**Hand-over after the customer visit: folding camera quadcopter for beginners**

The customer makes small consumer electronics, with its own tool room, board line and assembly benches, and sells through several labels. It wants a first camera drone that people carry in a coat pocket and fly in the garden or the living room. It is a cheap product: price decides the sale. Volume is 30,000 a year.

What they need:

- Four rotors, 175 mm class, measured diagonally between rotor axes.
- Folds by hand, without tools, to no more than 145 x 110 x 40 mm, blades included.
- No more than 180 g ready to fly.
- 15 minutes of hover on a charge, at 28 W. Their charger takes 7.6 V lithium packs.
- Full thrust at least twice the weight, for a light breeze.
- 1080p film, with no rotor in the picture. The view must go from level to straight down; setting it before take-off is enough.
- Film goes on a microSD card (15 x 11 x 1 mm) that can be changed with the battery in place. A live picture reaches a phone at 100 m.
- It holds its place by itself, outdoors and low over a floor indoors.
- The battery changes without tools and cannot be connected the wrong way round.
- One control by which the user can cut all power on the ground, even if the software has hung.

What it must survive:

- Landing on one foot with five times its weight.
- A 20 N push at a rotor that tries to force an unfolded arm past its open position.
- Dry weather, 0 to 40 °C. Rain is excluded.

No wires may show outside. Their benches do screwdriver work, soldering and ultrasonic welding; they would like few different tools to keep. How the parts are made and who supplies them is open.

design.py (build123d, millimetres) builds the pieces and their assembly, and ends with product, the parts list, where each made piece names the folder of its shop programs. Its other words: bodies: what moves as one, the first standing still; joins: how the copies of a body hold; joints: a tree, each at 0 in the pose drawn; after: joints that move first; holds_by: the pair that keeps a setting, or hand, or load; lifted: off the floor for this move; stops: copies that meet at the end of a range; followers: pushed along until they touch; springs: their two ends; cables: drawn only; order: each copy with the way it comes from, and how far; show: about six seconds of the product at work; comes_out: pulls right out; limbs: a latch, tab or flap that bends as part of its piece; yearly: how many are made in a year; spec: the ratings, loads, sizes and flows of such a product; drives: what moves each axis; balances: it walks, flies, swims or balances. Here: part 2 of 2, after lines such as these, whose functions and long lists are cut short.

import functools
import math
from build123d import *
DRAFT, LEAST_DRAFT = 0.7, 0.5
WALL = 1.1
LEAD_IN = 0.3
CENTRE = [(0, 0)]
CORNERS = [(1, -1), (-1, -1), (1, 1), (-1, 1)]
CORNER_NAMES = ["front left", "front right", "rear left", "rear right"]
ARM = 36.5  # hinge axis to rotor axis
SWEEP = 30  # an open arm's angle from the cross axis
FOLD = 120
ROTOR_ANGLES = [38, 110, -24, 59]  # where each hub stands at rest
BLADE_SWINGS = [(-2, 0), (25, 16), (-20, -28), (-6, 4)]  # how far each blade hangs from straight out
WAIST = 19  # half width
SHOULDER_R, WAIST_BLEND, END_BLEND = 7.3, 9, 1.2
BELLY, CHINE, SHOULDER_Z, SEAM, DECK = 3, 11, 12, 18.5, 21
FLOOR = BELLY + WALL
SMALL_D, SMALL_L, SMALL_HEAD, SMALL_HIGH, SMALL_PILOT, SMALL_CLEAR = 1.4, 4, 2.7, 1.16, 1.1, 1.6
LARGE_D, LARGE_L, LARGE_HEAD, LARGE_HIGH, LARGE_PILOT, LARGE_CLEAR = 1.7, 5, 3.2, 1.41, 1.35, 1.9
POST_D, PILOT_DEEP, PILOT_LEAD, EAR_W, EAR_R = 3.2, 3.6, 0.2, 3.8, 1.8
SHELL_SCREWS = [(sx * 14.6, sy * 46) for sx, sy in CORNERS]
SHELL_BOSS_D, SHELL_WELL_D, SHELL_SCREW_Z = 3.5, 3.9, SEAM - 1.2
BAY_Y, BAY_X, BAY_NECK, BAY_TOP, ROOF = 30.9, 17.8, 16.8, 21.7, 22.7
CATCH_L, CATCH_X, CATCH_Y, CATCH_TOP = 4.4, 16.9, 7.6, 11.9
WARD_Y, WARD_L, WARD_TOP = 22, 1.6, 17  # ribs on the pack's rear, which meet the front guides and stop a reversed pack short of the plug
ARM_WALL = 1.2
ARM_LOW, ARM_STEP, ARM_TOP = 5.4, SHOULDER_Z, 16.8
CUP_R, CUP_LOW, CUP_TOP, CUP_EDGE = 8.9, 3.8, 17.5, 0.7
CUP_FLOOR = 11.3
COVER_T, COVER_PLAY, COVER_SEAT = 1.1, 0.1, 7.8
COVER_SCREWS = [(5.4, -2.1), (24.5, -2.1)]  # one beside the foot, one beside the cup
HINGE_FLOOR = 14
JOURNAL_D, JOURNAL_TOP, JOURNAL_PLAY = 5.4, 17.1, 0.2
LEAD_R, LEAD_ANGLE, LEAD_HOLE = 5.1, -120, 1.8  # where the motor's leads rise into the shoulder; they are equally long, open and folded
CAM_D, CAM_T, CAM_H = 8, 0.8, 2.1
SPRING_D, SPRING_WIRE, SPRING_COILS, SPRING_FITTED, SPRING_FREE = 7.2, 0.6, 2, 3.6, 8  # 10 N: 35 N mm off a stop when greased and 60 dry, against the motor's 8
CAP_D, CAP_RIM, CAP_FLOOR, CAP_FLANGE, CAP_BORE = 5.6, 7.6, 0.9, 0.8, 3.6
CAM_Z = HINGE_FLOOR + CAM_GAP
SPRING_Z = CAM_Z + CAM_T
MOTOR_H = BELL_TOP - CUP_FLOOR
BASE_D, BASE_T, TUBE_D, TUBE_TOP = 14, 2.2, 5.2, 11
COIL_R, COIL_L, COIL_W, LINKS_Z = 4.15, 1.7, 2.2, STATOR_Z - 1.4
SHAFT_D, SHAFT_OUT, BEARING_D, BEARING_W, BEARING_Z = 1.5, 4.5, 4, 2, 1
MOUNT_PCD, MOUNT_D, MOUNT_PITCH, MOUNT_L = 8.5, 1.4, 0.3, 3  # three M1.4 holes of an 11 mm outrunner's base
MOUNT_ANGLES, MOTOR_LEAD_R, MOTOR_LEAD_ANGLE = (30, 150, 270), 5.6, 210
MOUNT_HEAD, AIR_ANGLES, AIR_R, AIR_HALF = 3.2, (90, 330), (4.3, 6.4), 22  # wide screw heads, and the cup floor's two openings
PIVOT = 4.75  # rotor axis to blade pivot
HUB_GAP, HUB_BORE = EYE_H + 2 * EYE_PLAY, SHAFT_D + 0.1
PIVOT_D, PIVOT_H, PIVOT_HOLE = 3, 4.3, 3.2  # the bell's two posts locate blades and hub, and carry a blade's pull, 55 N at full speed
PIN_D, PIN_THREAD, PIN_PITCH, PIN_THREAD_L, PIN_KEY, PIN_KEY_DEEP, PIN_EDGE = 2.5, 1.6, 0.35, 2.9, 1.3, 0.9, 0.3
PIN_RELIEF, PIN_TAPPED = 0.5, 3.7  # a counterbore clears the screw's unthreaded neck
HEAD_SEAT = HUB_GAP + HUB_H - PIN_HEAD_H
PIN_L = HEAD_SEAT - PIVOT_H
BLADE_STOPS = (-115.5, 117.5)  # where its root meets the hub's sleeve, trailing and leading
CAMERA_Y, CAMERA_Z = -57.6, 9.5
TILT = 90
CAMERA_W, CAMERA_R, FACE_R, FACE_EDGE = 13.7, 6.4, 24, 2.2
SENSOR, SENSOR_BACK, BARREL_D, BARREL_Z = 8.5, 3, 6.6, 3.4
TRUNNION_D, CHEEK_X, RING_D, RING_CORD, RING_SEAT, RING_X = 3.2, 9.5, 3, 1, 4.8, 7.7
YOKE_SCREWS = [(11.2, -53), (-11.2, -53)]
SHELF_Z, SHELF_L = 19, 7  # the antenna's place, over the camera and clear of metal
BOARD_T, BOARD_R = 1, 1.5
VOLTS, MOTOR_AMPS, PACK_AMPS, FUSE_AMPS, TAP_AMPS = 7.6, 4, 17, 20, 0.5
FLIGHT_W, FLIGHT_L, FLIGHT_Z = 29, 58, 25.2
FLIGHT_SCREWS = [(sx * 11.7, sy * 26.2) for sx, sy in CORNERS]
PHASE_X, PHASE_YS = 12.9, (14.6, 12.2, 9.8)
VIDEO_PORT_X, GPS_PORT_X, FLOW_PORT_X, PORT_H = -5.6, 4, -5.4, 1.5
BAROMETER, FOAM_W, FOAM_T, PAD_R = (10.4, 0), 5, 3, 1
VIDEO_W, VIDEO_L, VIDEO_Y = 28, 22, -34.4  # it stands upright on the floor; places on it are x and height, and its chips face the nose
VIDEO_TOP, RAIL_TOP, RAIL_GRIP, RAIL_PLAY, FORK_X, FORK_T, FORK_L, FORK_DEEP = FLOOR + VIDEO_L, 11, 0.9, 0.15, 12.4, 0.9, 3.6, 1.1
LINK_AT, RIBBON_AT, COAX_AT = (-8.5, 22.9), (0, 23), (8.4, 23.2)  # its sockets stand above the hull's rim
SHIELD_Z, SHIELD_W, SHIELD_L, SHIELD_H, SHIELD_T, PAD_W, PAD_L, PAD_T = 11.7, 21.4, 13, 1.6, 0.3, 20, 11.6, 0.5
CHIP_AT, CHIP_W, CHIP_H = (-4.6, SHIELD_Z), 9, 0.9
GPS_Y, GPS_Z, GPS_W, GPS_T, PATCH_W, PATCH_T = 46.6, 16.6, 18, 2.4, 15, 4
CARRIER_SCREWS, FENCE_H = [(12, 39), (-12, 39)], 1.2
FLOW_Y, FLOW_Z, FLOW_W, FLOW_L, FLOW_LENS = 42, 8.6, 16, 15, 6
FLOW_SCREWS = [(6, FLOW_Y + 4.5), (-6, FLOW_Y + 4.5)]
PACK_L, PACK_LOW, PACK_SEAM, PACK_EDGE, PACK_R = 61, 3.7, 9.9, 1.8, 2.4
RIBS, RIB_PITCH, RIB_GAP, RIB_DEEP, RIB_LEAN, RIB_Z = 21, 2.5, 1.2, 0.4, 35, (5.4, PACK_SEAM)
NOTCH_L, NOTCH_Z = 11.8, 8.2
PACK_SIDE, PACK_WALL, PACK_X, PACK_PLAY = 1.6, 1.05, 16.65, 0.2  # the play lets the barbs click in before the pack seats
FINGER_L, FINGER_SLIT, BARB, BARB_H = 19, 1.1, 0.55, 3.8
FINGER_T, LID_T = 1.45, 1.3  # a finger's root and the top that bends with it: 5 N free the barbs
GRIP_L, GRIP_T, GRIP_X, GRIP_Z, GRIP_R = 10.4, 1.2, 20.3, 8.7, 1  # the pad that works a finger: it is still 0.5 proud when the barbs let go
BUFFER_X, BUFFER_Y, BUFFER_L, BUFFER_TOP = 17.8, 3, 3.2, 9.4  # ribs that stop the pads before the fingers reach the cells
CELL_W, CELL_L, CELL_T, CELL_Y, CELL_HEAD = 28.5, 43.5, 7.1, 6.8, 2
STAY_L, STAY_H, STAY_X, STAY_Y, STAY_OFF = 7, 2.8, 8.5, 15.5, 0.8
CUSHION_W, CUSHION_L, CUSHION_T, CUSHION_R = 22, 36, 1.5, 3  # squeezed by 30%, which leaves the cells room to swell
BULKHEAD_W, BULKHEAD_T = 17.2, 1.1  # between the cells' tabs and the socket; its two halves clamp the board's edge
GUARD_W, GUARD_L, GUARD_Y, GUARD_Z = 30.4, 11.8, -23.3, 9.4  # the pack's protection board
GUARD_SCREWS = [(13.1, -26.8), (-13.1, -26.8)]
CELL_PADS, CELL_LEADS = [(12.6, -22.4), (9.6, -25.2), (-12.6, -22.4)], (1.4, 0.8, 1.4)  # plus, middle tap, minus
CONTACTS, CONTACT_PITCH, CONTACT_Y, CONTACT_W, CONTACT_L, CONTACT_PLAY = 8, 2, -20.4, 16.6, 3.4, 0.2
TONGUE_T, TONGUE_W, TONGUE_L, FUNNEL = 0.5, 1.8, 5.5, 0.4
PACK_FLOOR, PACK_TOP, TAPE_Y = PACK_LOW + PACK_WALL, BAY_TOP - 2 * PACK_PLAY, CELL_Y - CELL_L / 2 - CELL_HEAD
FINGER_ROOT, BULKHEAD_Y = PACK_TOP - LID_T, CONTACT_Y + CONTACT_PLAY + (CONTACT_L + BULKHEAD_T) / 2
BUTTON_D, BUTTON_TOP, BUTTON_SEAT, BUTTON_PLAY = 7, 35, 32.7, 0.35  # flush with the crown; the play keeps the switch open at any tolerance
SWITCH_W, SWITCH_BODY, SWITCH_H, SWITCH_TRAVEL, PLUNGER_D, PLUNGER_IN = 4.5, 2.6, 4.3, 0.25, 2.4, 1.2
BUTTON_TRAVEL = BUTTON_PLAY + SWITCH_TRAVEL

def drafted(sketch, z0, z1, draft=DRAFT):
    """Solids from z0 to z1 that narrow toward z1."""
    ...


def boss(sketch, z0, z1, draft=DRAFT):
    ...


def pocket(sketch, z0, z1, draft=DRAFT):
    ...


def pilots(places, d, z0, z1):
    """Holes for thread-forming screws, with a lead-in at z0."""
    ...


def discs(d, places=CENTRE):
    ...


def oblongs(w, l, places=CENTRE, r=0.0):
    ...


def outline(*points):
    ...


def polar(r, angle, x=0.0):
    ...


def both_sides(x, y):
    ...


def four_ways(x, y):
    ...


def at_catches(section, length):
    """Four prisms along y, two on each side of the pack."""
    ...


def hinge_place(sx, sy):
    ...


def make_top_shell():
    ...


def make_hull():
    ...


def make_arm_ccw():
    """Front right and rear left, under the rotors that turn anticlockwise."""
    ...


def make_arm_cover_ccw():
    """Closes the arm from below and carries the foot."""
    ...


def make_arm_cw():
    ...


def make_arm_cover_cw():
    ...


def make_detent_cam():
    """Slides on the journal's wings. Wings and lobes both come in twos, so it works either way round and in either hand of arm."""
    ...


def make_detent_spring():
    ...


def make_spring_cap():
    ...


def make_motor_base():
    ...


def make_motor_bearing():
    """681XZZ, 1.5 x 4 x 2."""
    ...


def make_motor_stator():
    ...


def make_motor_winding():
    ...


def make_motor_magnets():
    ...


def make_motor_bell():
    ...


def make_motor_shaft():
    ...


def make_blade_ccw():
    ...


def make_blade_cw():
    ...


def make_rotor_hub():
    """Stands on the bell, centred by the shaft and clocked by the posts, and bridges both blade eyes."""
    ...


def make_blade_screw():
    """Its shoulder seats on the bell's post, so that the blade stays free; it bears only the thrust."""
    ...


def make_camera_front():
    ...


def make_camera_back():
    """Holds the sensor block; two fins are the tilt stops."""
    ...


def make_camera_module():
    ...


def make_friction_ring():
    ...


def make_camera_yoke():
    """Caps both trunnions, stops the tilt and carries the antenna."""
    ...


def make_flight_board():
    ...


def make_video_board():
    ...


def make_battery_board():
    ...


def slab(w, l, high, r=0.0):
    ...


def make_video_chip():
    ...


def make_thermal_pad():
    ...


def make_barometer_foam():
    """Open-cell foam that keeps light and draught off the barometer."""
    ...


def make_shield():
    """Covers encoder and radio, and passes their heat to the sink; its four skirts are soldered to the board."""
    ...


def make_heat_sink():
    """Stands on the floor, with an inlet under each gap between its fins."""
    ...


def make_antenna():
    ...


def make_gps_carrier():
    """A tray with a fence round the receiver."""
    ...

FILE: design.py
def make_gps_receiver():
    return slab(GPS_W, GPS_W, GPS_T, 0.8)


def make_gps_patch():
    with BuildPart() as patch:
        boss(oblongs(PATCH_W, PATCH_W), 0, PATCH_T, 0)
        chamfer(patch.edges().filter_by(Axis.Z), 1.2)
        boss(oblongs(PATCH_W - 4, PATCH_W - 4), PATCH_T, PATCH_T + 0.05, 0)
        boss(discs(2.2, [(0, 1)]), PATCH_T, PATCH_T + 0.5, 30)
    return patch.part


def make_flow_camera():
    with BuildPart() as flow:
        boss(oblongs(FLOW_W, FLOW_L, [(0, FLOW_Y - 1)], 1), FLOW_Z, FLOW_Z + BOARD_T, 0)
        pocket(discs(SMALL_CLEAR, FLOW_SCREWS), FLOW_Z, FLOW_Z + BOARD_T, 0)
        boss(oblongs(5, 5, [(0, FLOW_Y - 1)]), FLOW_Z + BOARD_T, FLOW_Z + BOARD_T + 0.9, 0)
        boss(oblongs(FLOW_LENS + 1, FLOW_LENS + 1, [(0, FLOW_Y)], 0.5), FLOW_Z, FLOW_Z - 2.5, 0)
        boss(discs(FLOW_LENS, [(0, FLOW_Y)]), FLOW_Z - 2.5, BELLY + 0.3, 0)
        pocket(discs(FLOW_LENS - 2, [(0, FLOW_Y)]), BELLY + 0.3, BELLY + 0.9, 45)
    return flow.part


# ---------------------------------------------------------------- battery pack
def rib_grooves():
    """The slanted grooves of the grip, in the y-z plane."""
    low, high = RIB_Z
    shear = (high - low) * math.tan(math.radians(RIB_LEAN)) / 2
    with BuildSketch() as grooves:
        with GridLocations(RIB_PITCH, 0, RIBS, 1):
            Polygon((-shear - RIB_GAP / 2, low), (-shear + RIB_GAP / 2, low), (shear + RIB_GAP / 2, high), (shear - RIB_GAP / 2, high), align=None)
    return grooves.sketch


def grip_notches():
    return drafted(oblongs(2 * (PACK_SIDE + 0.4), NOTCH_L, both_sides(WAIST, 0)), PACK_SEAM, NOTCH_Z)


def finger_slits():
    slits = drafted(oblongs(2.4, FINGER_SLIT, four_ways(PACK_X - 1, (FINGER_L + FINGER_SLIT) / 2)), PACK_SEAM, FINGER_ROOT, LEAST_DRAFT)
    return [slit.fillet(0.4, slit.edges().filter_by(Axis.X).group_by(Axis.Z)[-1]) for slit in slits]


def make_battery_tray():
    with BuildPart() as tray:
        boss(oblongs(2 * WAIST, PACK_L, r=PACK_R), PACK_SEAM, PACK_LOW, 1)
        fillet(tray.faces().sort_by(Axis.Z)[0].edges(), PACK_EDGE)
        with BuildPart(mode=Mode.SUBTRACT) as room:
            boss(oblongs(2 * (WAIST - PACK_SIDE), PACK_L - 2 * PACK_WALL, r=PACK_R - PACK_WALL), PACK_SEAM, PACK_FLOOR, 1)
            fillet(room.faces().sort_by(Axis.Z)[0].edges(), PACK_EDGE - PACK_WALL)
        for way in (1, -1):
            extrude(Plane.YZ.offset(way * (WAIST - RIB_DEEP)) * rib_grooves(), 1, dir=(way, 0, 0), mode=Mode.SUBTRACT)
        add(grip_notches(), mode=Mode.SUBTRACT)
        boss(oblongs(BUFFER_L, PACK_WALL, four_ways(BUFFER_X - BUFFER_L / 2, BUFFER_Y)), BUFFER_TOP, PACK_FLOOR - 0.1, -LEAST_DRAFT)

        # Posts for the board, a wall under its rear edge and stays for the cells
        boss(oblongs(BULKHEAD_W, BULKHEAD_T, [(0, BULKHEAD_Y)]), PACK_FLOOR, GUARD_Z, LEAST_DRAFT)
        boss(discs(POST_D, GUARD_SCREWS), GUARD_Z, PACK_FLOOR - 0.3, -DRAFT)
        pilots(GUARD_SCREWS, SMALL_PILOT, GUARD_Z, GUARD_Z - PILOT_DEEP)
        boss(oblongs(PACK_WALL, STAY_L, [(sx * (CELL_W / 2 + STAY_OFF), CELL_Y + sy * STAY_Y) for sx, sy in CORNERS]), PACK_FLOOR, PACK_FLOOR + STAY_H)
        boss(oblongs(STAY_L, PACK_WALL, both_sides(STAY_X, CELL_Y - CELL_L / 2 - STAY_OFF)), PACK_FLOOR, PACK_FLOOR + STAY_H)
    return tray.part


def make_battery_lid():
    """A hood with a sprung finger in each side, whose two barbs click over the hull's catches until its pad is pressed."""
    root, crest, flange = PACK_X - PACK_WALL / 2, CATCH_X + BARB, CHINE - PACK_PLAY
    barb = outline((root, CATCH_TOP), (crest, CATCH_TOP), (crest, CATCH_TOP + 0.6), (root, CATCH_TOP + BARB_H))
    opening, window, inside = FINGER_L + 2 * FINGER_SLIT, CONTACT_L + 2 * CONTACT_PLAY, PACK_X - PACK_WALL
    taper = outline((inside, PACK_SEAM), (root, PACK_SEAM), (root, FINGER_ROOT), (PACK_X - FINGER_T - 0.1, FINGER_ROOT))
    with BuildPart() as lid:
        boss(oblongs(2 * PACK_X, PACK_L, r=PACK_R), PACK_SEAM, PACK_TOP, LEAST_DRAFT)
        fillet(lid.faces().sort_by(Axis.Z)[-1].edges(), 1)
        boss(oblongs(2 * WAIST, PACK_L, r=PACK_R), PACK_SEAM, flange, LEAST_DRAFT)
        boss(oblongs(1, PACK_L - 2 * PACK_WALL - PACK_R, both_sides(WAIST - PACK_SIDE - 0.65, 0)), PACK_SEAM, PACK_SEAM - 0.9, 3)
        pocket(oblongs(2 * inside, PACK_L - 2 * PACK_WALL, r=PACK_R - PACK_WALL), PACK_SEAM, FINGER_ROOT, LEAST_DRAFT)
        boss(oblongs(BULKHEAD_W, BULKHEAD_T, [(0, BULKHEAD_Y)]), FINGER_ROOT, GUARD_Z + BOARD_T, LEAST_DRAFT)
        boss(oblongs(2 * (BAY_X - PACK_PLAY - PACK_X), WARD_L, both_sides(PACK_X, WARD_Y)), flange, WARD_TOP)
        chamfer(lid.edges().filter_by(Axis.Y).filter_by_position(Axis.Z, WARD_TOP - 0.1, WARD_TOP + 0.1).group_by(lambda e: abs(e.center().X))[-1], LEAD_IN)
        pocket(oblongs(CONTACT_W + 2 * CONTACT_PLAY, window, [(0, CONTACT_Y)]), PACK_TOP, FINGER_ROOT, 0)

        # Fingers, which thicken toward their roots, with their barbs and pads
        for side in (Plane.XZ, Plane.XZ.rotated((0, 0, 180))):
            extrude(side * taper, (FINGER_L + FINGER_SLIT) / 2, both=True)
        pocket(oblongs(4, opening, both_sides(PACK_X + 2, 0)), PACK_SEAM - 1, flange, 0)
        pocket(oblongs(1, opening, both_sides(PACK_X, 0)), PACK_SEAM - 1, PACK_SEAM, 0)
        add(finger_slits(), mode=Mode.SUBTRACT)
        at_catches(barb, FINGER_L - 2 * CATCH_Y - 0.4)
        pads = oblongs(GRIP_X - root, GRIP_L, both_sides((GRIP_X + root) / 2, 0), GRIP_R)
        boss(pads, PACK_SEAM, flange, 0)
        boss(pads - oblongs(2 * (GRIP_X - GRIP_T), 2 * GRIP_L), PACK_SEAM, GRIP_Z, 0)
    return lid.part


def make_cell():
    with BuildPart() as cell:
        boss(oblongs(CELL_W, CELL_L), 0, CELL_T, 0)
        fillet(cell.edges().filter_by(Axis.Y), 1.5)
    return cell.part


def make_cell_tape():
    with BuildPart() as tape:
        boss(oblongs(CELL_W - 0.5, CELL_HEAD), 3.5, 2 * CELL_T - 1, 0)
        fillet(tape.edges().filter_by(Axis.X).group_by(Axis.Y)[0], 1)
    return tape.part


def make_cell_cushion():
    return slab(CUSHION_W, CUSHION_L, CUSHION_T, CUSHION_R)


def tongues(more=0.0):
    return oblongs(TONGUE_T + 2 * more, TONGUE_W + 2 * more, [((k - (CONTACTS - 1) / 2) * CONTACT_PITCH, 0) for k in range(CONTACTS)])


def make_battery_socket():
    high = PACK_TOP - GUARD_Z - BOARD_T
    with BuildPart() as socket:
        boss(oblongs(CONTACT_W, CONTACT_L), 0, high, 0)
        chamfer(socket.faces().sort_by(Axis.Z)[-1].edges(), LEAD_IN)
        pocket(tongues(), high, high - TONGUE_L - 0.5, 0)
        pocket(tongues(FUNNEL), high, high - 2 * FUNNEL, 30)
    return socket.part


def make_battery_plug():
    high = FLIGHT_Z - BAY_TOP
    with BuildPart() as plug:
        boss(oblongs(CONTACT_W, CONTACT_L), 0, -high, 0)
        boss(tongues(), -high, -high - TONGUE_L, 0)
        chamfer(plug.edges().filter_by(Axis.X).group_by(Axis.Z)[0], 0.4)
    return plug.part


# ---------------------------------------------------------------- power button
def make_switch_body():
    with BuildPart() as body:
        boss(oblongs(SWITCH_W, SWITCH_W), 0, -SWITCH_BODY, 0)
        boss(oblongs(SWITCH_W + 2.6, 0.7, [(0, 1.5), (0, -1.5)]), 0, -0.3, 0)
        pocket(discs(PLUNGER_D + 0.1), -SWITCH_BODY, PLUNGER_IN + SWITCH_TRAVEL - SWITCH_BODY, 0)
    return body.part


def make_switch_plunger():
    with BuildPart() as plunger:
        boss(discs(PLUNGER_D), PLUNGER_IN - SWITCH_BODY, -SWITCH_H, 0)
    return plunger.part


def make_button():
    """A hollow cap with a stem, captive between the top shell and the switch, and translucent, so that a lamp on the flight board shows through it."""
    rim, ceiling = BUTTON_SEAT - WALL, BUTTON_TOP - WALL
    with BuildPart() as button:
        boss(discs(BUTTON_D), BUTTON_SEAT, BUTTON_TOP, LEAST_DRAFT)
        chamfer(button.faces().sort_by(Axis.Z)[-1].edges(), 0.2)
        boss(discs(BUTTON_D + 1.4), BUTTON_SEAT, rim)
        pocket(discs(BUTTON_D - 2 * WALL), rim, ceiling)
        boss(discs(1.6), ceiling, FLIGHT_Z + BOARD_T + SWITCH_H + BUTTON_PLAY)
    return button.part


# ---------------------------------------------------------------- bought screws
def pan_screw(d, length, head, high, point):
    with BuildPart() as screw:
        boss(discs(head), 0, high, 0)
        fillet(screw.faces().sort_by(Axis.Z)[-1].edges(), 0.4 * high)
        boss(discs(d), 0, point - length, 0)
        with Locations((0, 0, point - length)):
            Cone(max(0.15, d / 2 - point), d / 2, point, align=(Align.CENTER, Align.CENTER, Align.MAX))
        pocket(oblongs(0.6 * head, 0.35) + oblongs(0.35, 0.6 * head), high, 0.4 * high, 0)
    return screw.part


def make_small_screw():
    return pan_screw(SMALL_D, SMALL_L, SMALL_HEAD, SMALL_HIGH, 0.8 * SMALL_D)


def make_large_screw():
    return pan_screw(LARGE_D, LARGE_L, LARGE_HEAD, LARGE_HIGH, 0.8 * LARGE_D)


def make_motor_screw():
    return pan_screw(MOUNT_D, MOUNT_L, MOUNT_HEAD, 0.8, 0.2)


# ---------------------------------------------------------------- places
HANDS = [sx * sy for sx, sy in CORNERS]  # 1: the rotor turns anticlockwise, seen from above
HINGES = [hinge_place(*corner) for corner in CORNERS]
MOTORS = [hinge * Location((ARM, 0, CUP_FLOOR), 0 if hand > 0 else -60) for hinge, hand in zip(HINGES, HANDS)]
ROTORS = [Location(motor.position, angle) for motor, angle in zip(MOTORS, ROTOR_ANGLES)]
PIVOTS = [[rotor * Rot(0, 0, 180 * n) * Pos(PIVOT, 0, MOTOR_H) for n in (0, 1)] for rotor in ROTORS]
BLADES = [[pivot * Location((0, 0, HUB_GAP / 2), swing) for pivot, swing in zip(*pair)] for pair in zip(PIVOTS, BLADE_SWINGS)]
CAMERA = Location((0, CAMERA_Y, CAMERA_Z), (90, 0, 0))
VIDEO = Location((0, VIDEO_Y, 0), (90, 0, 0))
CCW, CW = ([k for k, hand in enumerate(HANDS) if hand == way] for way in (1, -1))
OVER = Rot(180, 0, 0)

if __name__ == "__main__":
    small, large, motor_screw, blade_screw = make_small_screw(), make_large_screw(), make_motor_screw(), make_blade_screw()
    cam, spring, cap, hub, ring, cell = make_detent_cam(), make_detent_spring(), make_spring_cap(), make_rotor_hub(), make_friction_ring(), make_cell()
    base, bearing, stator, winding = make_motor_base(), make_motor_bearing(), make_motor_stator(), make_motor_winding()
    bell, magnets, shaft = make_motor_bell(), make_motor_magnets(), make_motor_shaft()
    arm_ccw, arm_cw, cover_ccw, cover_cw = make_arm_ccw(), make_arm_cw(), make_arm_cover_ccw(), make_arm_cover_cw()
    blade_ccw, blade_cw = make_blade_ccw(), make_blade_cw()
    assembly = Compound(children=[
        Location() * make_hull(),  # Hull-1
        Location() * make_top_shell(),  # Top shell-1
        *[Pos(x, y, SHELL_SCREW_Z) * OVER * large for x, y in SHELL_SCREWS],  # Shell screw
        *[HINGES[k] * arm_ccw for k in CCW],  # Arm CCW
        *[HINGES[k] * arm_cw for k in CW],  # Arm CW
        *[HINGES[k] * cover_ccw for k in CCW],  # Arm cover CCW
        *[HINGES[k] * cover_cw for k in CW],  # Arm cover CW
        *[hinge * Pos(x, hand * y, COVER_SEAT - COVER_T) * OVER * small for hinge, hand in zip(HINGES, HANDS) for x, y in COVER_SCREWS],  # Cover screw
        *[hinge * Pos(0, 0, CAM_Z) * cam for hinge in HINGES],  # Detent cam
        *[hinge * Pos(0, 0, SPRING_Z) * spring for hinge in HINGES],  # Detent spring
        *[hinge * Pos(0, 0, JOURNAL_TOP) * cap for hinge in HINGES],  # Spring cap
        *[hinge * Pos(0, 0, JOURNAL_TOP + CAP_FLOOR) * large for hinge in HINGES],  # Hinge screw
        *[motor * base for motor in MOTORS],  # Motor base
        *[motor * Pos(0, 0, z) * bearing for motor in MOTORS for z in (BEARING_Z, TUBE_TOP - BEARING_W)],  # Motor bearing
        *[motor * stator for motor in MOTORS],  # Motor stator
        *[motor * winding for motor in MOTORS],  # Motor winding
        *[rotor * bell for rotor in ROTORS],  # Motor bell
        *[rotor * magnets for rotor in ROTORS],  # Motor magnets
        *[rotor * shaft for rotor in ROTORS],  # Motor shaft
        *[motor * Pos(*polar(MOUNT_PCD / 2, a), -ARM_WALL) * OVER * motor_screw for motor in MOTORS for a in MOUNT_ANGLES],  # Motor screw
        *[rotor * Pos(0, 0, MOTOR_H) * hub for rotor in ROTORS],  # Rotor hub
        *[place * blade_ccw for k in CCW for place in BLADES[k]],  # Blade CCW
        *[place * blade_cw for k in CW for place in BLADES[k]],  # Blade CW
        *[pivot * Pos(0, 0, HEAD_SEAT) * blade_screw for pair in PIVOTS for pivot in pair],  # Blade screw
        CAMERA * make_camera_front(),  # Camera front-1
        CAMERA * make_camera_back(),  # Camera back-1
        CAMERA * make_camera_module(),  # Camera module-1
        *[Location((x, CAMERA_Y, CAMERA_Z), (0, 90, 0)) * ring for x in (RING_X, -RING_X)],  # Friction ring
        Location() * make_camera_yoke(),  # Camera yoke-1
        *[Pos(x, y, CAMERA_Z + WALL) * small for x, y in YOKE_SCREWS],  # Yoke screw
        VIDEO * make_video_board(),  # Video board-1
        VIDEO * Pos(*CHIP_AT, BOARD_T) * make_video_chip(),  # Video chip-1
        VIDEO * Pos(0, SHIELD_Z, BOARD_T + CHIP_H) * make_thermal_pad(),  # Thermal pad-1
        VIDEO * Pos(0, SHIELD_Z, BOARD_T) * make_shield(),  # Shield-1
        Pos(0, 0, FLOOR) * make_heat_sink(),  # Heat sink-1
        Pos(0, CAMERA_Y, SHELF_Z + WALL) * make_antenna(),  # Antenna-1
        Pos(0, 0, FLIGHT_Z) * make_flight_board(),  # Flight board-1
        Pos(0, CONTACT_Y, FLIGHT_Z) * make_battery_plug(),  # Battery plug-1
        Pos(*BAROMETER, FLIGHT_Z + BOARD_T) * make_barometer_foam(),  # Barometer foam-1
        *[Pos(x, y, FLIGHT_Z + BOARD_T) * small for x, y in FLIGHT_SCREWS],  # Flight board screw
        Location() * make_gps_carrier(),  # GPS carrier-1
        Pos(0, GPS_Y, GPS_Z) * make_gps_receiver(),  # GPS receiver-1
        Pos(0, GPS_Y, GPS_Z + GPS_T) * make_gps_patch(),  # GPS patch-1
        *[Pos(x, y, GPS_Z) * small for x, y in CARRIER_SCREWS],  # Carrier screw
        Location() * make_flow_camera(),  # Flow camera-1
        *[Pos(x, y, FLOW_Z + BOARD_T) * small for x, y in FLOW_SCREWS],  # Flow camera screw
        Location() * make_battery_tray(),  # Battery tray-1
        Location() * make_battery_lid(),  # Battery lid-1
        *[Pos(0, CELL_Y, PACK_FLOOR + k * CELL_T) * cell for k in (0, 1)],  # Cell
        Pos(0, TAPE_Y + CELL_HEAD / 2, PACK_FLOOR) * make_cell_tape(),  # Cell tape-1
        Pos(0, CELL_Y, PACK_FLOOR + 2 * CELL_T) * make_cell_cushion(),  # Cell cushion-1
        Pos(0, 0, GUARD_Z) * make_battery_board(),  # Battery board-1
        Pos(0, CONTACT_Y, GUARD_Z + BOARD_T) * make_battery_socket(),  # Battery socket-1
        Pos(0, 0, FLIGHT_Z + BOARD_T) * OVER * make_switch_body(),  # Switch body-1
        Pos(0, 0, FLIGHT_Z + BOARD_T) * OVER * make_switch_plunger(),  # Switch plunger-1
        Location() * make_button(),  # Button-1
        *[Pos(x, y, GUARD_Z + BOARD_T) * small for x, y in GUARD_SCREWS],  # Battery board screw
    ])


# ---------------------------------------------------------------- the product
UP, DOWN, FORWARD = [0, 0, 1], [0, 0, -1], [0, -1, 0]
MOTOR = "brushless outrunner motor 1105, 4300 KV, 2 cells, 4 A, N38SH magnets, shaft 1.5, bell with two tapped blade posts"
MOTOR_RPM, MOTOR_RATED, MOTOR_PEAK = 21500, 0.005, 0.0083  # N m at 2.5 and 4 A, and the speed at which the blades take the latter. It hovers at 13,000 rpm and 3 mN m
CELLS = "lithium polymer cell pair 2S, 7.6 V, 970 mAh, 25 C, with leads"
SWITCH = "tactile switch 4.5 x 4.5 x 4.3, surface mount, 3.5 N, 12 V 50 mA"
GPS = "GPS and GLONASS receiver with compass and 15 mm patch, 3.3 V 45 mA"
THRUST, LANDING, THUMB = 1.1, 8, 20  # N: one rotor at full speed, five times the weight on one foot, and an arm pushed against its open stop
PARKED = 70  # a hub's angle to its arm when the blades lie folded along it
LEAD_D, WIRE_D, PORT_PITCH = 0.7, 0.55, 1  # motor leads of 30 AWG in silicone, and the harnesses' wires
SERIAL = ("red", "yellow", "white", "black")
PACK = ["Battery tray-1", "Battery lid-1", "Cell-1", "Cell-2", "Cell tape-1", "Cell cushion-1", "Battery board-1", "Battery socket-1",
        "Battery board screw-1", "Battery board screw-2"]
LATCHES = {"left latch": 1, "right latch": -1}
LATCH_SWING = math.degrees((GRIP_X - GRIP_T - BUFFER_X) / (FINGER_ROOT - GRIP_Z))  # until a pad meets its ribs


def copies(name, count, k=0):
    """The k-th set of count copies."""
    return [f"{name}-{k * count + n + 1}" for n in range(count)]


def handed(name, k, count=1):
    return copies(f"{name} CCW", count, CCW.index(k)) if k in CCW else copies(f"{name} CW", count, CW.index(k))


def motor_fixed(k):
    return [f"Motor {name}-{k + 1}" for name in ("base", "stator", "winding")] + copies("Motor bearing", 2, k)


def motor_moving(k):
    return [f"Motor {name}-{k + 1}" for name in ("bell", "magnets", "shaft")]


def point(place, x=0.0, y=0.0, z=0.0):
    return list((place * Pos(x, y, z)).position)


def moulded(folder, material="PC-ABS", finish="black plastic"):
    return {"folder": folder, "material": material, "finish": finish}


def bought(name, material, finish, grams, threads=()):
    return {"bought": name, "material": material, "finish": finish, "grams": grams} | ({"threads": list(threads)} if threads else {})


def tapped(d, pitch, places, z0, z1, male=False):
    return [{"male": male, "d": d, "pitch": pitch, "from": [x, y, z0], "to": [x, y, z1]} for x, y in places]


def put(names, way=UP, travel=30):
    return {"put": [names] if isinstance(names, str) else names, "from": way, "travel": travel}


def parked(k):
    """Joint values at which a rotor's blades lie side by side along its arm."""
    hub_angle = HINGES[k].orientation.Z + HANDS[k] * PARKED
    turn = (hub_angle - ROTOR_ANGLES[k] + 90) % 180 - 90
    first = HANDS[k] * (90 if round((ROTOR_ANGLES[k] + turn - hub_angle) / 180) % 2 == 0 else -90)
    name = CORNER_NAMES[k]
    return {f"{name} rotor": HANDS[k] * turn, f"{name} blade 1": first - BLADE_SWINGS[k][0], f"{name} blade 2": -first - BLADE_SWINGS[k][1]}


def blade_range(k, n):
    return sorted(HANDS[k] * stop - BLADE_SWINGS[k][n] for stop in BLADE_STOPS)


def corner_bodies(k):
    name = CORNER_NAMES[k]
    hinge = [f"{piece}-{k + 1}" for piece in ("Detent spring", "Spring cap", "Hinge screw")]
    return {f"{name} arm": handed("Arm", k) + handed("Arm cover", k) + copies("Cover screw", 2, k) + hinge + motor_fixed(k) + copies("Motor screw", 3, k),
            f"{name} cam": [f"Detent cam-{k + 1}"],
            f"{name} rotor": motor_moving(k) + [f"Rotor hub-{k + 1}"] + copies("Blade screw", 2, k),
            **{f"{name} blade {n + 1}": [blade] for n, blade in enumerate(handed("Blade", k, 2))}}


def corner_joints(k):
    name, hand = CORNER_NAMES[k], HANDS[k]
    return [{"name": f"{name} fold", "type": "hinge", "on": "frame", "moves": f"{name} arm", "at": point(HINGES[k], z=HINGE_FLOOR - 1), "axis": [0, 0, -hand],
             "range": [0, FOLD], "after": parked(k), "holds_by": [f"Detent cam-{k + 1}", "Hull-1"]},
            {"name": f"{name} detent", "type": "slide", "on": f"{name} arm", "moves": f"{name} cam", "at": point(HINGES[k], z=SPRING_Z), "axis": UP, "range": [0, JOURNAL_TOP - CAM_Z - CAM_H]},
            {"name": f"{name} rotor", "type": "hinge", "on": f"{name} arm", "moves": f"{name} rotor", "at": point(MOTORS[k], z=TUBE_TOP / 2), "axis": [0, 0, hand]},
            *[{"name": f"{name} blade {n + 1}", "type": "hinge", "on": f"{name} rotor", "moves": f"{name} blade {n + 1}", "at": point(place), "axis": UP, "range": blade_range(k, n)}
              for n, place in enumerate(BLADES[k])]]


def arm_steps(k):
    return {"group": f"{CORNER_NAMES[k]} arm", "steps": [
        {"put": handed("Arm", k)}, put(motor_fixed(k) + motor_moving(k)), put(copies("Motor screw", 3, k), DOWN),
        put(handed("Arm cover", k), DOWN), put(copies("Cover screw", 2, k), DOWN)]}


def phase_lead(k, phase):
    """One of a motor's three leads: from the winding down through base and cup, along the arm, up beside the journal, at the front round the video board, and over the roof to its pad."""
    (sx, sy), hand, top = CORNERS[k], HANDS[k], FLIGHT_Z + BOARD_T
    a, b = polar(0.42, 90 + 120 * phase)  # its place in the bundle
    (mx, my), (hx, hy), lane = polar(MOTOR_LEAD_R, MOTOR_LEAD_ANGLE, ARM), polar(LEAD_R, LEAD_ANGLE), ARM_WALL + 1.2 - SHOULDER_R
    wx, wy = polar(COIL_R, MOTOR_LEAD_ANGLE, ARM)
    in_arm = [((wx - b, wy + a, CUP_FLOOR + LINKS_Z), (*polar(1, MOTOR_LEAD_ANGLE), -1)),
              ((mx - b, my + a, CUP_FLOOR), (0, 0, -1)), ((mx - 3.6, my + a - 0.9, 7.9 + b), (-1, -0.4, 0)), ((COVER_SCREWS[1][0], lane + a, 8.7 + b), (-1, 0, 0)),
              ((COVER_SCREWS[0][0], lane + a, 8.7 + b), (-1, 0, 0)), ((hx + 3.2, hy + a, 7.9 + b), (-1, 0, 0)), ((hx + b, hy + a, ARM_STEP - 1), (0, 0, 1)), ((hx + b, hy + a, ARM_STEP + 1.4), (0, 0, 1))]
    aside = 0.8 * (phase - 1)
    over = PHASE_X - 2 - aside  # its lane across the flight board
    round_board = [((VIDEO_W / 2 + 1.6, BOARD_T / 2 - VIDEO_Y + aside, 23 + aside), (-0.4, -1, 0.6))] if sy < 0 else []
    in_hull = [((20.4, 40.2, 17.6 + aside), (-1, -0.45, 0.3)), *round_board, ((over + 0.4, FLIGHT_L / 2, top + 1.2), (-0.3, -1, 0.55)),
               ((over + 0.5, PHASE_YS[phase] + 3.4, top + 3.1), (0.25, -1, 0)), ((PHASE_X, PHASE_YS[phase], top), (0, 0, -1))]
    turned = Rot(0, 0, HINGES[k].orientation.Z)
    through = [[f"{CORNER_NAMES[k]} arm", point(HINGES[k], x, hand * y, z), point(turned, u, hand * v, w)] for (x, y, z), (u, v, w) in in_arm]
    through += [["frame", [sx * x, sy * y, z], [sx * u, sy * v, w]] for (x, y, z), (u, v, w) in in_hull]
    return {"d": LEAD_D, "finish": ("red", "black", "white")[phase] + " plastic", "through": through}


def cable(d, colour, *stations, body="frame"):
    return {"d": d, "finish": f"{colour} plastic", "through": [[body, list(at), list(way)] for at, way in stations]}


def harness(colours, *stations):
    """Single wires side by side, at the pitch of their plugs."""
    return [cable(WIRE_D, colour, *(((x + PORT_PITCH * (k - (len(colours) - 1) / 2), y, z), way) for (x, y, z), way in stations)) for k, colour in enumerate(colours)]


FOUR = range(len(CORNERS))
PORT_Z, VIDEO_FACE = FLIGHT_Z + BOARD_T + PORT_H, VIDEO_Y - BOARD_T
FOLDED_BLADES = {joint: value for k in FOUR for joint, value in parked(k).items() if "blade" in joint}
OPEN_BLADES = {f"{CORNER_NAMES[k]} blade {n + 1}": -BLADE_SWINGS[k][n] for k in FOUR for n in (0, 1)}


def spun(turns):
    return {joint: value + 360 * turns for k in FOUR for joint, value in parked(k).items() if "rotor" in joint}


product = {
    "name": "Folding camera quadcopter",
    "yearly": 30000,
    "pieces": {
        "Hull": moulded("hull"),
        "Top shell": moulded("top_shell"),
        "Arm CCW": moulded("arm_ccw"),
        "Arm CW": moulded("arm_cw"),
        "Arm cover CCW": moulded("arm_cover_ccw"),
        "Arm cover CW": moulded("arm_cover_cw"),
        "Detent cam": moulded("detent_cam", "acetal (POM)", "white plastic"),
        "Spring cap": moulded("spring_cap", "acetal (POM)", "white plastic"),
        "Detent spring": {"folder": "detent_spring", "material": "spring steel", "finish": "steel"},
        "Rotor hub": moulded("rotor_hub", "acetal (POM)", "white plastic"),
        "Blade CCW": moulded("blade_ccw", "PA6", "white plastic"),
        "Blade CW": moulded("blade_cw", "PA6", "white plastic"),
        "Blade screw": {"folder": "blade_screw", "material": "cold-heading steel C10C", "finish": "blackened steel",
                        "threads": tapped(PIN_THREAD, PIN_PITCH, CENTRE, -PIN_L, -PIN_L - PIN_THREAD_L, True)},
        "Camera front": moulded("camera_front", "ABS"),
        "Camera back": moulded("camera_back", "ABS"),
        "Camera yoke": moulded("camera_yoke", "ABS"),
        "GPS carrier": moulded("gps_carrier", "ABS"),
        "Battery tray": moulded("battery_tray", "PC-ABS V0"),
        "Battery lid": moulded("battery_lid", "PC-ABS V0"),
        "Button": moulded("button", "PC", "light grey plastic"),
        "Cell cushion": {"folder": "cell_cushion", "material": "foam", "finish": "dark grey foam"},
        "Barometer foam": {"folder": "barometer_foam", "material": "foam", "finish": "dark grey foam"},
        "Thermal pad": {"folder": "thermal_pad", "material": "silicone", "finish": "blue rubber"},
        "Shield": {"folder": "shield", "material": "nickel silver", "finish": "nickel"},
        "Heat sink": {"folder": "heat_sink", "material": "aluminium 6063-T6", "finish": "black anodised"},
        "Flight board": {"folder": "flight_board", "material": "FR4", "finish": "green"},
        "Video board": {"folder": "video_board", "material": "FR4", "finish": "blue"},
        "Battery board": {"folder": "battery_board", "material": "FR4", "finish": "green"},
        "Motor base": bought(MOTOR, "aluminium 7075", "black anodised", 0.9, tapped(MOUNT_D, MOUNT_PITCH, [polar(MOUNT_PCD / 2, a) for a in MOUNT_ANGLES], 0, BASE_T)),
        "Motor bearing": bought(MOTOR, "bearing steel 100Cr6", "steel", 0.12),
        "Motor stator": bought(MOTOR, "electrical steel M270-35A", "steel", 1.6),
        "Motor winding": bought(MOTOR, "copper", "copper", 0.9),

        "Motor bell": bought(MOTOR, "aluminium and steel", "aluminium", 2.1,
                             tapped(PIN_THREAD, PIN_PITCH, both_sides(PIVOT, 0), MOTOR_H + PIVOT_H - PIN_RELIEF, MOTOR_H + PIVOT_H - PIN_TAPPED)),
        "Motor magnets": bought(MOTOR, "neodymium", "nickel", 1.2),
        "Motor shaft": bought(MOTOR, "stainless steel 420", "stainless steel", 0.26),
        "Camera module": bought("camera module 8 MP, 1080p, fixed focus, with ribbon, 2.8 V 0.2 W", "plastic and glass", "black plastic", 0.8),
        "Video chip": bought("video encoder chip 1080p, QFN 9 x 9, 0.5 W", "epoxy and silicon", "black plastic", 0.2),
        "Antenna": bought("dual-band Wi-Fi flexible antenna with 0.81 coax, self-adhesive", "polyimide and copper", "black plastic", 0.1),
        "GPS receiver": bought(GPS, "FR4 and tinplate", "tin", 1.6),
        "GPS patch": bought(GPS, "ceramic", "#c9a07c plastic", 4.2),
        "Flow camera": bought("optical flow camera module, 3.3 V 20 mA", "FR4, plastic and glass", "black plastic", 1),
        "Cell": bought(CELLS, "cell in aluminium foil", "aluminium", 20.5),
        "Cell tape": bought(CELLS, "polyimide tape over the tabs", "yellow", 0.8),
        "Battery plug": bought("battery blade plug, 8 poles, 2.0 pitch, 8 A a pole", "PA6-GF30 V0 and gilt bronze", "gold", 0.8),
        "Battery socket": bought("battery blade socket, 8 poles, 2.0 pitch, 8 A a pole", "PA6-GF30 V0 and gilt bronze", "black plastic", 1.2),
        "Switch body": bought(SWITCH, "pa6", "black plastic", 0.1),
        "Switch plunger": bought(SWITCH, "pom", "grey plastic", 0.02),
        "Friction ring": {"bought": f"ORING {RING_D}x{RING_CORD}"},
        "Motor screw": bought("wafer head micro screw M1.4 x 3, head 3.2, cross recess, with nylon locking patch", "steel", "blackened steel", 0.08, tapped(MOUNT_D, MOUNT_PITCH, CENTRE, 0, -MOUNT_L, True)),
        **{f"{use} screw": {"bought": f"TAPPING {LARGE_D}x{LARGE_L}"} for use in ("Shell", "Hinge")},
        **{f"{use} screw": {"bought": f"TAPPING {SMALL_D}x{SMALL_L}"} for use in ("Cover", "Yoke", "Flight board", "Carrier", "Flow camera", "Battery board")},
    },
    "bodies": {"frame": ["Hull-1"], **{name: members for k in FOUR for name, members in corner_bodies(k).items()},
               "camera": ["Camera front-1", "Camera back-1", "Camera module-1"], "battery": PACK, "button": ["Button-1"], "switch": ["Switch plunger-1"]},
    # The welds are ultrasonic, drawn as welded, without their ridges; glue is adhesive tape, heat-conducting under the sink, but a drop of resin under the camera module
    "joins": [["Camera front-1", "Camera back-1", "weld"], ["Battery tray-1", "Battery lid-1", "weld"],
              ["Camera module-1", "Camera back-1", "glue"], ["Cell-1", "Battery tray-1", "glue"], ["Cell cushion-1", "Cell-2", "glue"],
              ["Battery socket-1", "Battery board-1", "solder"], ["Switch body-1", "Flight board-1", "solder"], ["Battery plug-1", "Flight board-1", "solder"],
              ["Video chip-1", "Video board-1", "solder"], ["Shield-1", "Video board-1", "solder"], ["Barometer foam-1", "Flight board-1", "glue"],
              ["Heat sink-1", "Shield-1", "glue"], ["Antenna-1", "Camera yoke-1", "glue"], ["GPS receiver-1", "GPS carrier-1", "glue"]],
    "joints": [*[joint for k in FOUR for joint in corner_joints(k)],
               {"name": "camera tilt", "type": "hinge", "on": "frame", "moves": "camera", "at": [0, CAMERA_Y, CAMERA_Z], "axis": [1, 0, 0], "range": [0, TILT],
                "holds_by": ["Friction ring-1", "Camera front-1"]},
               {"name": "pack", "type": "slide", "on": "frame", "moves": "battery", "at": [0, 0, SEAM], "axis": DOWN, "range": [-PACK_PLAY, BAY_TOP],
                "after": dict.fromkeys(LATCHES, LATCH_SWING), "holds_by": ["left latch", "Hull-1"], "comes_out": True, "lifted": True},
               {"name": "button", "type": "slide", "on": "frame", "moves": "button", "at": [0, 0, BUTTON_SEAT], "axis": DOWN, "range": [0, BUTTON_TRAVEL]},
               {"name": "switch", "type": "slide", "on": "frame", "moves": "switch", "at": [0, 0, FLIGHT_Z + BOARD_T + SWITCH_BODY], "axis": DOWN, "range": [0, SWITCH_TRAVEL]}],
    "limbs": [{"name": name, "of": "Battery lid-1", "at": [sx * (PACK_X - PACK_WALL / 2), 0, FINGER_ROOT], "axis": [0, sx, 0], "range": [0, LATCH_SWING],
               "box": [[min(sx * CELL_W / 2, sx * GRIP_X) - 0.1, -(FINGER_L + FINGER_SLIT) / 2, NOTCH_Z], [max(sx * CELL_W / 2, sx * GRIP_X) + 0.1, (FINGER_L + FINGER_SLIT) / 2, FINGER_ROOT - 0.1]]}
              for name, sx in LATCHES.items()],
    "stops": [*[{"joint": f"{CORNER_NAMES[k]} fold", "at": at, "between": [*handed("Arm", k), "Hull-1"]} for k in FOUR for at in (0, FOLD)],
              *[{"joint": f"{CORNER_NAMES[k]} blade {n + 1}", "at": at, "between": [blade, f"Rotor hub-{k + 1}"]}
                for k in FOUR for n, blade in enumerate(handed("Blade", k, 2)) for at in blade_range(k, n)],
              {"joint": "camera tilt", "at": 0, "between": ["Camera back-1", "Hull-1"]},
              {"joint": "camera tilt", "at": TILT, "between": ["Camera back-1", "Camera yoke-1"]},
              {"joint": "button", "at": 0, "between": ["Button-1", "Top shell-1"]},
              {"joint": "switch", "at": SWITCH_TRAVEL, "between": ["Switch plunger-1", "Switch body-1"]},
              {"joint": "pack", "at": -PACK_PLAY, "between": ["Battery lid-1", "Hull-1"]},
              *[{"joint": name, "at": LATCH_SWING, "between": [name, "Battery tray-1"]} for name in LATCHES]],
    "followers": [*[{"joint": f"{CORNER_NAMES[k]} detent", "between": [f"Detent cam-{k + 1}", "Hull-1"], "toward": -1} for k in FOUR],
                  {"joint": "switch", "between": ["Switch plunger-1", "Button-1"], "toward": -1}],
    "springs": [{"copy": f"Detent spring-{k + 1}", "from": [f"{CORNER_NAMES[k]} cam", point(HINGES[k], z=SPRING_Z)],
                 "to": [f"{CORNER_NAMES[k]} arm", point(HINGES[k], z=SPRING_Z + SPRING_FITTED)]} for k in FOUR],
    # The rotors are direct drives. The arms, the camera and the pack are moved by hand
    "drives": [{"joint": f"{CORNER_NAMES[k]} rotor", "by": [f"Motor base-{k + 1}", f"Motor bell-{k + 1}"], "rated": MOTOR_RATED, "peak": MOTOR_PEAK, "speed": 6 * MOTOR_RPM} for k in FOUR],
    "balances": True,
    # Rails: the pack gives 7.6 V, 3.6 A in a hover and up to 17 A for seconds, through its 20 A fuse, its protector and three blades a pole; its middle tap
    # has a fuse of 0.5 A. All passes the flight board's main switch. That board makes 3.3 V, 0.2 A for itself, the GPS and the flow camera; the video
    # board takes 7.6 V, 0.3 A and makes 3.3, 2.8, 1.8 and 1.2 V.
    # Each motor takes 4 A at most from a sensorless driver of 8 A on the flight board, by three soldered leads through its arm. There are no brakes or encoders.
    # Camera: a ribbon to the video board, 7 wide and drawn by its thickness, which bows as the camera tilts
    # Antenna: coax to the video board. GPS with compass, flow camera, video board: a harness each to the flight board.
    # Stopping: with 0.4 Wh left the controller lands unasked. The top shell's button works the main switch through a push-button chip. Held for 1 s it switches on; a short press then has the controller stop
    # the drivers; held for 2 s it cuts drives and boards, whatever the controller does. Off, under 50 microamperes flow. The pack is charged outside, through the same socket.
    "cables": [*[phase_lead(k, phase) for k in FOUR for phase in range(3)],
               {"d": 0.2, "finish": "orange plastic", "through": [
                   ["camera", [0, CAMERA_Y + SENSOR_BACK, CAMERA_Z], [0, 1, 0]], ["camera", [0, CAMERA_Y + CAMERA_R + 0.5, CAMERA_Z], [0, 1, 0]],
                   ["frame", [0, -50.5, SHELF_Z], [0, 0.1, 1]], ["frame", [0, -44, VIDEO_TOP], [0, 1, 0.5]], ["frame", [0, VIDEO_FACE - 2.5, VIDEO_TOP + 1.6], [0, 1, 0]],
                   ["frame", [0, VIDEO_FACE - 0.5, RIBBON_AT[1] + 1.6], DOWN]]},
               cable(0.8, "grey", ((1, CAMERA_Y, SHELF_Z + WALL + 0.8), (1, 0, 0)), ((8, -51, 22), (0.4, 1, 0)), ((COAX_AT[0] + 4.5, -41, COAX_AT[1]), (0, 1, 0)),
                     ((COAX_AT[0], VIDEO_FACE - 1.7, COAX_AT[1]), (-1, 0, 0))),
               *harness(SERIAL, ((LINK_AT[0], VIDEO_FACE - 3, LINK_AT[1]), FORWARD), ((LINK_AT[0] + 0.6, VIDEO_FACE - 7, LINK_AT[1] + 2), UP),
                        ((VIDEO_PORT_X - 1, VIDEO_FACE, VIDEO_TOP + 1.2), (0.2, 1, 0.1)), ((VIDEO_PORT_X, -FLIGHT_L / 2, PORT_Z), (0, 1, 0))),
               *harness(SERIAL + ("green", "blue"), ((GPS_PORT_X, GPS_Y - GPS_W / 2, GPS_Z + 1.9), (0, -1, 0)), ((GPS_PORT_X, 33.5, 22.8), (0, 0, 1)), ((GPS_PORT_X, FLIGHT_L / 2, PORT_Z), (0, -1, 0))),
               *harness(SERIAL, ((FLOW_PORT_X, 34.8, FLOW_Z + BOARD_T), (0, 0, 1)), ((FLOW_PORT_X, 34.4, 22), (0, 0, 1)), ((FLOW_PORT_X, FLIGHT_L / 2, PORT_Z), (0, -1, 0))),
               *[cable(d, colour, ((x, TAPE_Y, GUARD_Z + BOARD_T + 4.6), (0, -1, 0)), ((x, y, GUARD_Z + BOARD_T), (0, 0, -1)), body="battery")
                 for (x, y), d, colour in zip(CELL_PADS, CELL_LEADS, ("red", "blue", "black"))]],
    "order": [
        {"put": ["Hull-1"]},
        *[step for k in FOUR for step in (arm_steps(k), put(f"@{CORNER_NAMES[k]} arm", DOWN, 40))],
        *[put(copies(name, 4)) for name in ("Detent cam", "Detent spring", "Spring cap", "Hinge screw")],
        put("Flow camera-1"), put(copies("Flow camera screw", 2)),
        {"group": "camera", "steps": [{"put": ["Camera back-1"]}, put("Camera module-1", FORWARD), put("Camera front-1", FORWARD),
                                      put("Friction ring-1", [1, 0, 0]), put("Friction ring-2", [-1, 0, 0])]},
        put("@camera"), put("Camera yoke-1"), put(copies("Yoke screw", 2)), put("Antenna-1"),
        {"group": "video board", "steps": [{"put": ["Video board-1"]}, *[put(f"{name}-1", FORWARD) for name in ("Video chip", "Thermal pad", "Shield", "Heat sink")]]},
        put("@video board"),
        put("GPS carrier-1"), put(copies("Carrier screw", 2)), put(["GPS receiver-1", "GPS patch-1"]),
        {"group": "flight board", "steps": [{"put": ["Flight board-1"]}, put("Battery plug-1", DOWN), put("Barometer foam-1"),
                                            put(["Switch body-1", "Switch plunger-1"])]},
        put("@flight board"), put(copies("Flight board screw", 4)),
        {"group": "top shell", "steps": [{"put": ["Top shell-1"]}, put("Button-1", DOWN)]},
        put("@top shell"), put(copies("Shell screw", 4), DOWN),
        put([blade for k in FOUR for blade in handed("Blade", k, 2)]), put(copies("Rotor hub", 4)), put(copies("Blade screw", 8)),
        {"group": "battery", "steps": [
            {"put": ["Battery tray-1"]},
            {"group": "battery board", "steps": [{"put": ["Battery board-1"]}, put("Battery socket-1")]},
            put("@battery board"), put(copies("Battery board screw", 2)),
            {"group": "cells", "steps": [{"put": ["Cell-1"]}, put("Cell-2"), put("Cell tape-1", FORWARD)]},
            put("@cells"), put("Cell cushion-1"), put("Battery lid-1")]},
        put("@battery", DOWN, 40)],
    "show": [{"move": {"button": BUTTON_TRAVEL, "camera tilt": TILT}, "seconds": 0.6},
             {"move": {"button": 0, **OPEN_BLADES, **spun(1)}, "seconds": 0.6},
             {"move": {"camera tilt": 0, **spun(6)}, "seconds": 2, "steady": True},
             {"move": FOLDED_BLADES, "seconds": 0.7},
             {"move": {f"{name} fold": FOLD for name in CORNER_NAMES}, "seconds": 1.2},
             {"move": {f"{name} fold": 0 for name in CORNER_NAMES}, "seconds": 1},
             {"move": OPEN_BLADES, "seconds": 0.5}],
    "spec": {"grams": 160, "volts": VOLTS, "watts": 28, "run_hours": 0.25,  # the mass is an estimate, the middle of 150 to 170 g
             "loads": [{"on": "Rotor hub-1", "newtons": THRUST, "way": UP}, {"on": "Arm cover CW-1", "newtons": LANDING, "way": UP, "at": point(HINGES[0])},
                       {"on": "Arm CW-1", "newtons": THUMB, "way": [*polar(1, -SWEEP - 90), 0], "at": point(HINGES[0], ARM, CUP_R, ARM_STEP)}]},
}
